**Kick-off: KF25 centering ring with O-ring**

Laboratories and builders of vacuum equipment keep asking us for the replaceable seal that goes between two KF25 flanges. We want our own, at 20,000 a year.

**What it fits.** Two identical ISO 2861 flanges, 40 mm outside. Each has a recess 26.2 mm across and 2.5 mm deep, sometimes with a sharp edge, and a pipe bore of 24 mm. A standard hinged clamp closes round both. The flange faces must come to rest 3.9 mm apart, within 0.1 mm, however hard the wing nut is turned. Allow 3 kN through the joint.

**What it must do**
- Hold the two flange axes within 0.4 mm of each other, without narrowing the pipe.
- Seal at 10⁻⁸ mbar, leaking no more than 5 × 10⁻⁹ Pa·m³/s of helium.
- Survive venting to 1.3 bar absolute.
- Work from −5 to 150 °C, baking included. It meets air, nitrogen, argon, helium and some pump oil vapour.
- Stay inside the flange rim until the clamp is closed, so that the clamp can't nip it.
- Handle as one item. Users must be able to change the rubber by hand, and a stock KF25 O-ring, 28 mm bore by 5 mm cord, must fit.

**Cost.** Aim for a factory cost below €3, cleaned and bagged.

**Who makes it.** A small maker of vacuum seals. One operator minds several machines, so no piece should need gripping a second time or finishing by hand. The smallest nose radius on the shop's ordinary finishing tools is 0.2 mm.

The designer's answer:

The joint asks for three things at once: line up two flanges, stop them 3.9 mm apart, and seal the gap. The clamp is tightened by feel, so the seal can't depend on how hard someone turns the nut.

**Metal sets the gap, rubber makes the seal**

The simplest layout is rubber alone between the flanges. It loses because nothing then fixes the 3.9 mm, and 3 kN would go on flattening the cord. Rubber bonded to a metal carrier would stop the flanges properly, but the user couldn't change the rubber. So I choose two pieces: a metal ring that centres and stops the flanges, and a loose O-ring stretched round it.

The ring is a thin sleeve with a thicker web at mid-height. The web is 3.9 mm between its two flat shoulders, and the flanges land on these. The sleeve stands out 2.05 mm on each side as a lip, so the whole ring is 8.0 mm high. In a recess 2.5 mm deep, each lip ends 0.45 mm short of the floor, so it never holds the flange off the shoulder.

The lips are 26.0 mm outside in a 26.2 mm recess. I allow the lathe 0 to −0.1 mm. The smallest lip, 25.9 mm, lets each flange move 0.15 mm off the ring's axis, so the two flanges are at worst 0.30 mm apart.

For the bore, 24 mm would match the pipe and give a sturdy 1 mm lip. But a ring sitting 0.15 mm off axis would then overhang the pipe by that much. I take 25.0 mm, which stays clear of the pipe line even when off centre. The price is a lip wall of only 0.5 mm, and 0.4 mm at the foot, where it is undercut.

**Can the web take the clamp?**

The flange bears on the flat of the shoulder, from the recess edge at 26.2 mm to the start of the rim chamfer at 29.4 mm. That is π/4 × (29.4² − 26.2²) = 140 mm², so 3 kN gives about 21 MPa. At mid-height the web is thinned by the seat for the rubber, and there it has π/4 × (28.5² − 25²) = 147 mm², which is slightly more. Aluminium 6061-T6 yields near 276 MPa cold, and still at about 200 MPa at 150 °C. The web shortens by roughly 0.001 mm.

Air pressing the cord inward matters even less. The hoop force is about 0.1 N/mm² × 3.9 mm × 20 mm = 7.8 N, on a web section of 7.8 mm², or 1 MPa.

Stainless steel would also do, but the listed gases don't call for it. It costs more to buy and to cut, so the €3 aim decides for aluminium. I leave it bare: an anodised layer holds water and gives it off under vacuum.

**A seat that holds the rubber but lets fingers win**

The stock O-ring is 28 × 5 mm, so ours has the same size. The seat is one shallow arc round the web, of 2.5 mm radius to suit the cord, with its root at 28.5 mm. The O-ring therefore stays stretched by 28.5/28, or 1.8%, and doesn't rattle. I draw the rubber as moulded, so it overlaps the seat by 0.25 mm a side; that overlap is the stretch.

A plain cylinder would grip the rubber too, but nothing would stop it rolling off sideways. Rims at 29.6 mm stand 0.55 mm above the root. To pass them the rubber must stretch 29.6/28, or 5.7%, which I expect to be a firm push by hand. Higher rims would hold better, but beyond about 30.1 mm the arc runs into the rim chamfer and leaves a knife edge. At 29.6 mm there is a flat land of about 0.29 mm beside each chamfer.

Stretching thins the cord to about 4.96 mm at equal volume. It then stands 0.53 mm above each shoulder, so the flanges meet rubber first. At the metal stop the squeeze is (4.96 − 3.9)/4.96 = 21%, whatever the nut does.

For the rubber I compare four families. Nitrile is past its limit at 150 °C. Silicone takes the heat but lets gas through too readily. EPDM swells in pump oil. FKM at 75 Shore A suits the heat, the oil vapour and the vacuum, once a post-cure has driven out its volatiles.

Venting to 1.3 bar pushes the cord outward, where nothing backs it. An outer support ring would help, but the fitted O-ring is 38.4 mm across in a 40 mm flange. That leaves 0.8 mm a side, and the squeezed cord needs it to bulge into. At 0.3 bar over atmosphere the hoop stress in the cord is only about 0.03 × 3.9 × 14.5 / 19.4 = 0.09 MPa, before counting friction on the flanges. I leave the outer ring out.

**One grip on the lathe, one split in the mould**

The metal ring is turned from drawn tube of about 32 × 24 mm. Solid bar of the same outside size would more than double the metal bought for each ring. Bore, seat, shoulders and lips are all cut in one chucking, so they run true to each other, and the ring is then parted off at length. The 0.5 mm lip is never gripped. The parted end neither seals nor stops a flange, so it needs no second facing, provided its edges are broken before parting. The lip ends and the outer edges of the shoulders get 0.1 mm chamfers in the lathe.

The corner between lip and shoulder needs care. A 0.2 mm tool nose would leave a radius ending at 26.4 mm, under the edge of a sharp recess, and the flange could ride up on it. A 0.1 mm radius against a plain lip would end at 26.2 mm, which suits only a centred flange. One pushed right over against the lip would rest its recess edge on the radius, up to 0.1 mm high on that side. Two such flanges, with 0.05 mm on the web, would put the gap out by 0.25 mm. So I have the foot of each lip undercut by 0.1 mm, over a width of 0.5 mm, with a sharp-cornered grooving blade. The 0.1 mm radius then ends at 26.0 mm, in line with a full-size lip, and the flange lands on the flat even when pushed over. Against a 25.9 mm lip, its edge can still sit 0.013 mm up the radius.

The O-ring is compression moulded between two plates that part at its equator. The flash line then lies on the inner and outer circumference, clear of the two crowns that seal. The cavity is cut about 3% oversize for shrinkage. With a cure of roughly five minutes, one cavity would need 20,000 × 5/60 = 1,670 hours a year; eight cavities bring that near 210. The flash comes off by tumbling the rings frozen, so nobody trims by hand.

For the two pieces we buy only tube and FKM compound. To assemble, stand the clean metal ring on either lip, push the O-ring down over the upper rim until it snaps into the seat, and roll out any twist. Then bag it.

**Against the brief**

- Flange gap 3.9 mm within 0.1 mm at 3 kN: met by the sums, and to be tested with sharp-edged recesses. I keep the web to ±0.05 mm and the load adds about 0.001 mm. Two flanges pushed right over against the smallest lips add 0.027 mm, with the undercuts no larger than the drawn 25.8 mm, and baking grows the web by 0.012 mm. The error is then about 0.09 mm. Before release, the gap must be measured with flanges pushed off centre.
- Axes within 0.4 mm: met, 0.30 mm with both lips at their smallest.
- Pipe not narrowed: met, 25.0 mm bore against 24 mm.
- Helium leak and 10⁻⁸ mbar: to be tested on clamped samples. FKM also lets helium soak through, and where the gas stands against the joint for long, this alone can exceed the leak limit. The permeation must be worked out, and the buyer asked how long the joint stands in helium.
- Venting to 1.3 bar absolute: to be tested. The unsupported outside of the cord is the weak spot, and I would not offer this ring much above 1.5 bar.
- −5 to 150 °C, baking included, and the listed gases: within the usual limits of FKM and bare aluminium, but how much set the rubber takes over repeated bakes is to be tested.
- Inside the 40 mm rim until the clamp is closed: to be tested. Before clamping it is 38.4 mm across, well inside. Fully squeezed, I estimate the cord at just under 40 mm, and a ring sitting 0.15 mm off centre can use up all that is left. The rubber also swells when hot, so its room inside the clamp must be checked on a baked joint too. The hot bulge has to be worked out first; if it would press on the closed clamp, the seat must be cut deeper.
- One item, stock O-ring fits: met, with 1.8% stretch in the seat. Changing it by hand, at 5.7% over the rim, is to be tried with users.
- One grip, no hand finishing: met by the single chucking and the frozen tumbling.
- Below €3: not costed. Lathe time, moulding, post-cure, cleaning and bagging must be priced before release. Aluminium tube, the single chucking and a multi-cavity mould serve it.

The thin lips remain an open risk. They keep the pipe open, but a dropped ring can dent one, and a dented lip may no longer enter its recess. If drop trials show this, the bore must shrink to about 24.5 mm, which thickens the lip to 0.75 mm and still clears the pipe off centre.

design.py (build123d, millimetres) builds the pieces and their assembly, and ends with product, the parts list, where each made piece names the folder of its shop programs. Its other words: bodies: what moves as one, the first standing still; joins: how the copies of a body hold; order: each copy with the way it comes from, and how far; part_of: the larger machine; yearly: how many are made in a year; spec: the ratings, loads, sizes and flows of such a product.

FILE: design.py
"""KF25 centering ring with O-ring: the seal between two ISO 2861 vacuum flanges."""
from build123d import *


BORE = 25.0
LIP_D = 26.0  # ISO 2861 KF25: enters the flange's recess, 26.2 x 2.5 deep
HEIGHT = 8.0  # the lower lip mirrors the upper one
WEB = 3.9  # ISO 2861 KF25: the flanges stop on the web's two shoulders
WEB_D = 29.6
SEAT_D = 28.5  # root of the seat, which keeps the O-ring stretched by 2 %
EDGE = 0.1  # chamfer on lips and rims
UNDERCUT = 0.1  # depth at the foot of each lip: an off-centre flange still lands on the flat
UNDERCUT_W = 0.5  # width of the grooving blade
ROOT_R = 0.1  # between undercut and shoulder: ends in line with the lip

O_RING_BORE = 28.0  # ISO 2861 KF25, as moulded: smaller than the seat that it grips
CORD = 5.0  # ISO 2861 KF25: squeezed by 22 % when the flanges meet the web
O_RING_D = O_RING_BORE + 2 * CORD  # as moulded; the seat stretches it to 38.4
SEAT_R = CORD / 2  # cradles the cord


def make_centering_ring():
    """A thin sleeve whose ends centre the flanges, with a web that carries the O-ring."""
    with BuildPart() as ring:
        with BuildSketch(Plane.XZ) as section:
            with Locations((BORE / 2, 0)):
                Rectangle((LIP_D - BORE) / 2, HEIGHT, align=(Align.MIN, Align.CENTER))
            with Locations((LIP_D / 2, 0)):
                Rectangle(2 * UNDERCUT, WEB + 2 * UNDERCUT_W, mode=Mode.SUBTRACT)
            with Locations((BORE / 2, 0)):
                Rectangle((WEB_D - BORE) / 2, WEB, align=(Align.MIN, Align.CENTER))
            lip_ends = section.vertices().filter_by(lambda v: abs(v.Y) > HEIGHT / 2 - EDGE)
            rims = section.vertices().group_by(Axis.X)[-1]
            chamfer(lip_ends + rims, EDGE)
            roots = section.vertices().sort_by_distance((LIP_D / 2, 0))[:2]
            fillet(roots, ROOT_R)
            with Locations((SEAT_D / 2 + SEAT_R, 0)):
                Circle(SEAT_R, mode=Mode.SUBTRACT)
        revolve(axis=Axis.Z)
    return ring.part


def make_o_ring():
    """The seal at its moulded size: what it shares with the seat is the stretch that holds it."""
    with BuildPart() as o_ring:
        with BuildSketch(Plane.XZ):
            with Locations(((O_RING_BORE + CORD) / 2, 0)):
                Circle(CORD / 2)
        revolve(axis=Axis.Z)
    return o_ring.part


if __name__ == "__main__":
    assembly = Compound(children=[
        Location((0, 0, HEIGHT / 2)) * make_centering_ring(),  # Centering ring-1
        Location((0, 0, HEIGHT / 2)) * make_o_ring(),  # O-ring-1
    ])

product = {
    "name": "KF25 centering ring with O-ring",
    "yearly": 20000,
    "part_of": "KF25 vacuum flange joint",
    "pieces": {
        "Centering ring": {"folder": "centering_ring", "material": "aluminium 6061-T6", "finish": "aluminium"},
        "O-ring": {"folder": "o_ring", "material": "rubber FKM", "finish": "black rubber"},  # 75 Shore A, post-cured
    },
    "bodies": {"ring": ["Centering ring-1", "O-ring-1"]},
    "joins": [["O-ring-1", "Centering ring-1", "snap"]],  # held between the rims by its own tension
    "order": [
        {"put": ["Centering ring-1"]},
        {"put": ["O-ring-1"], "from": [0, 0, 1], "travel": HEIGHT},
    ],
    "spec": {
        "size": [O_RING_D, O_RING_D, HEIGHT],
        "grams": 6.0,
        "mates": [
            ["Centering ring-1", "KF25 ring", [0, 0, (HEIGHT + WEB) / 2], [0, 0, 1]],
            ["Centering ring-1", "KF25 ring", [0, 0, (HEIGHT - WEB) / 2], [0, 0, -1]],
        ],
        "vacuum": ["Centering ring-1", "O-ring-1"],
        "wetted": ["Centering ring-1", "O-ring-1"],
        "meets": ["air", "N2", "Ar", "He"],
        "mbar": 1e-8,
        "bake_c": 150,
        "range_c": [-5, 150],
    },
}
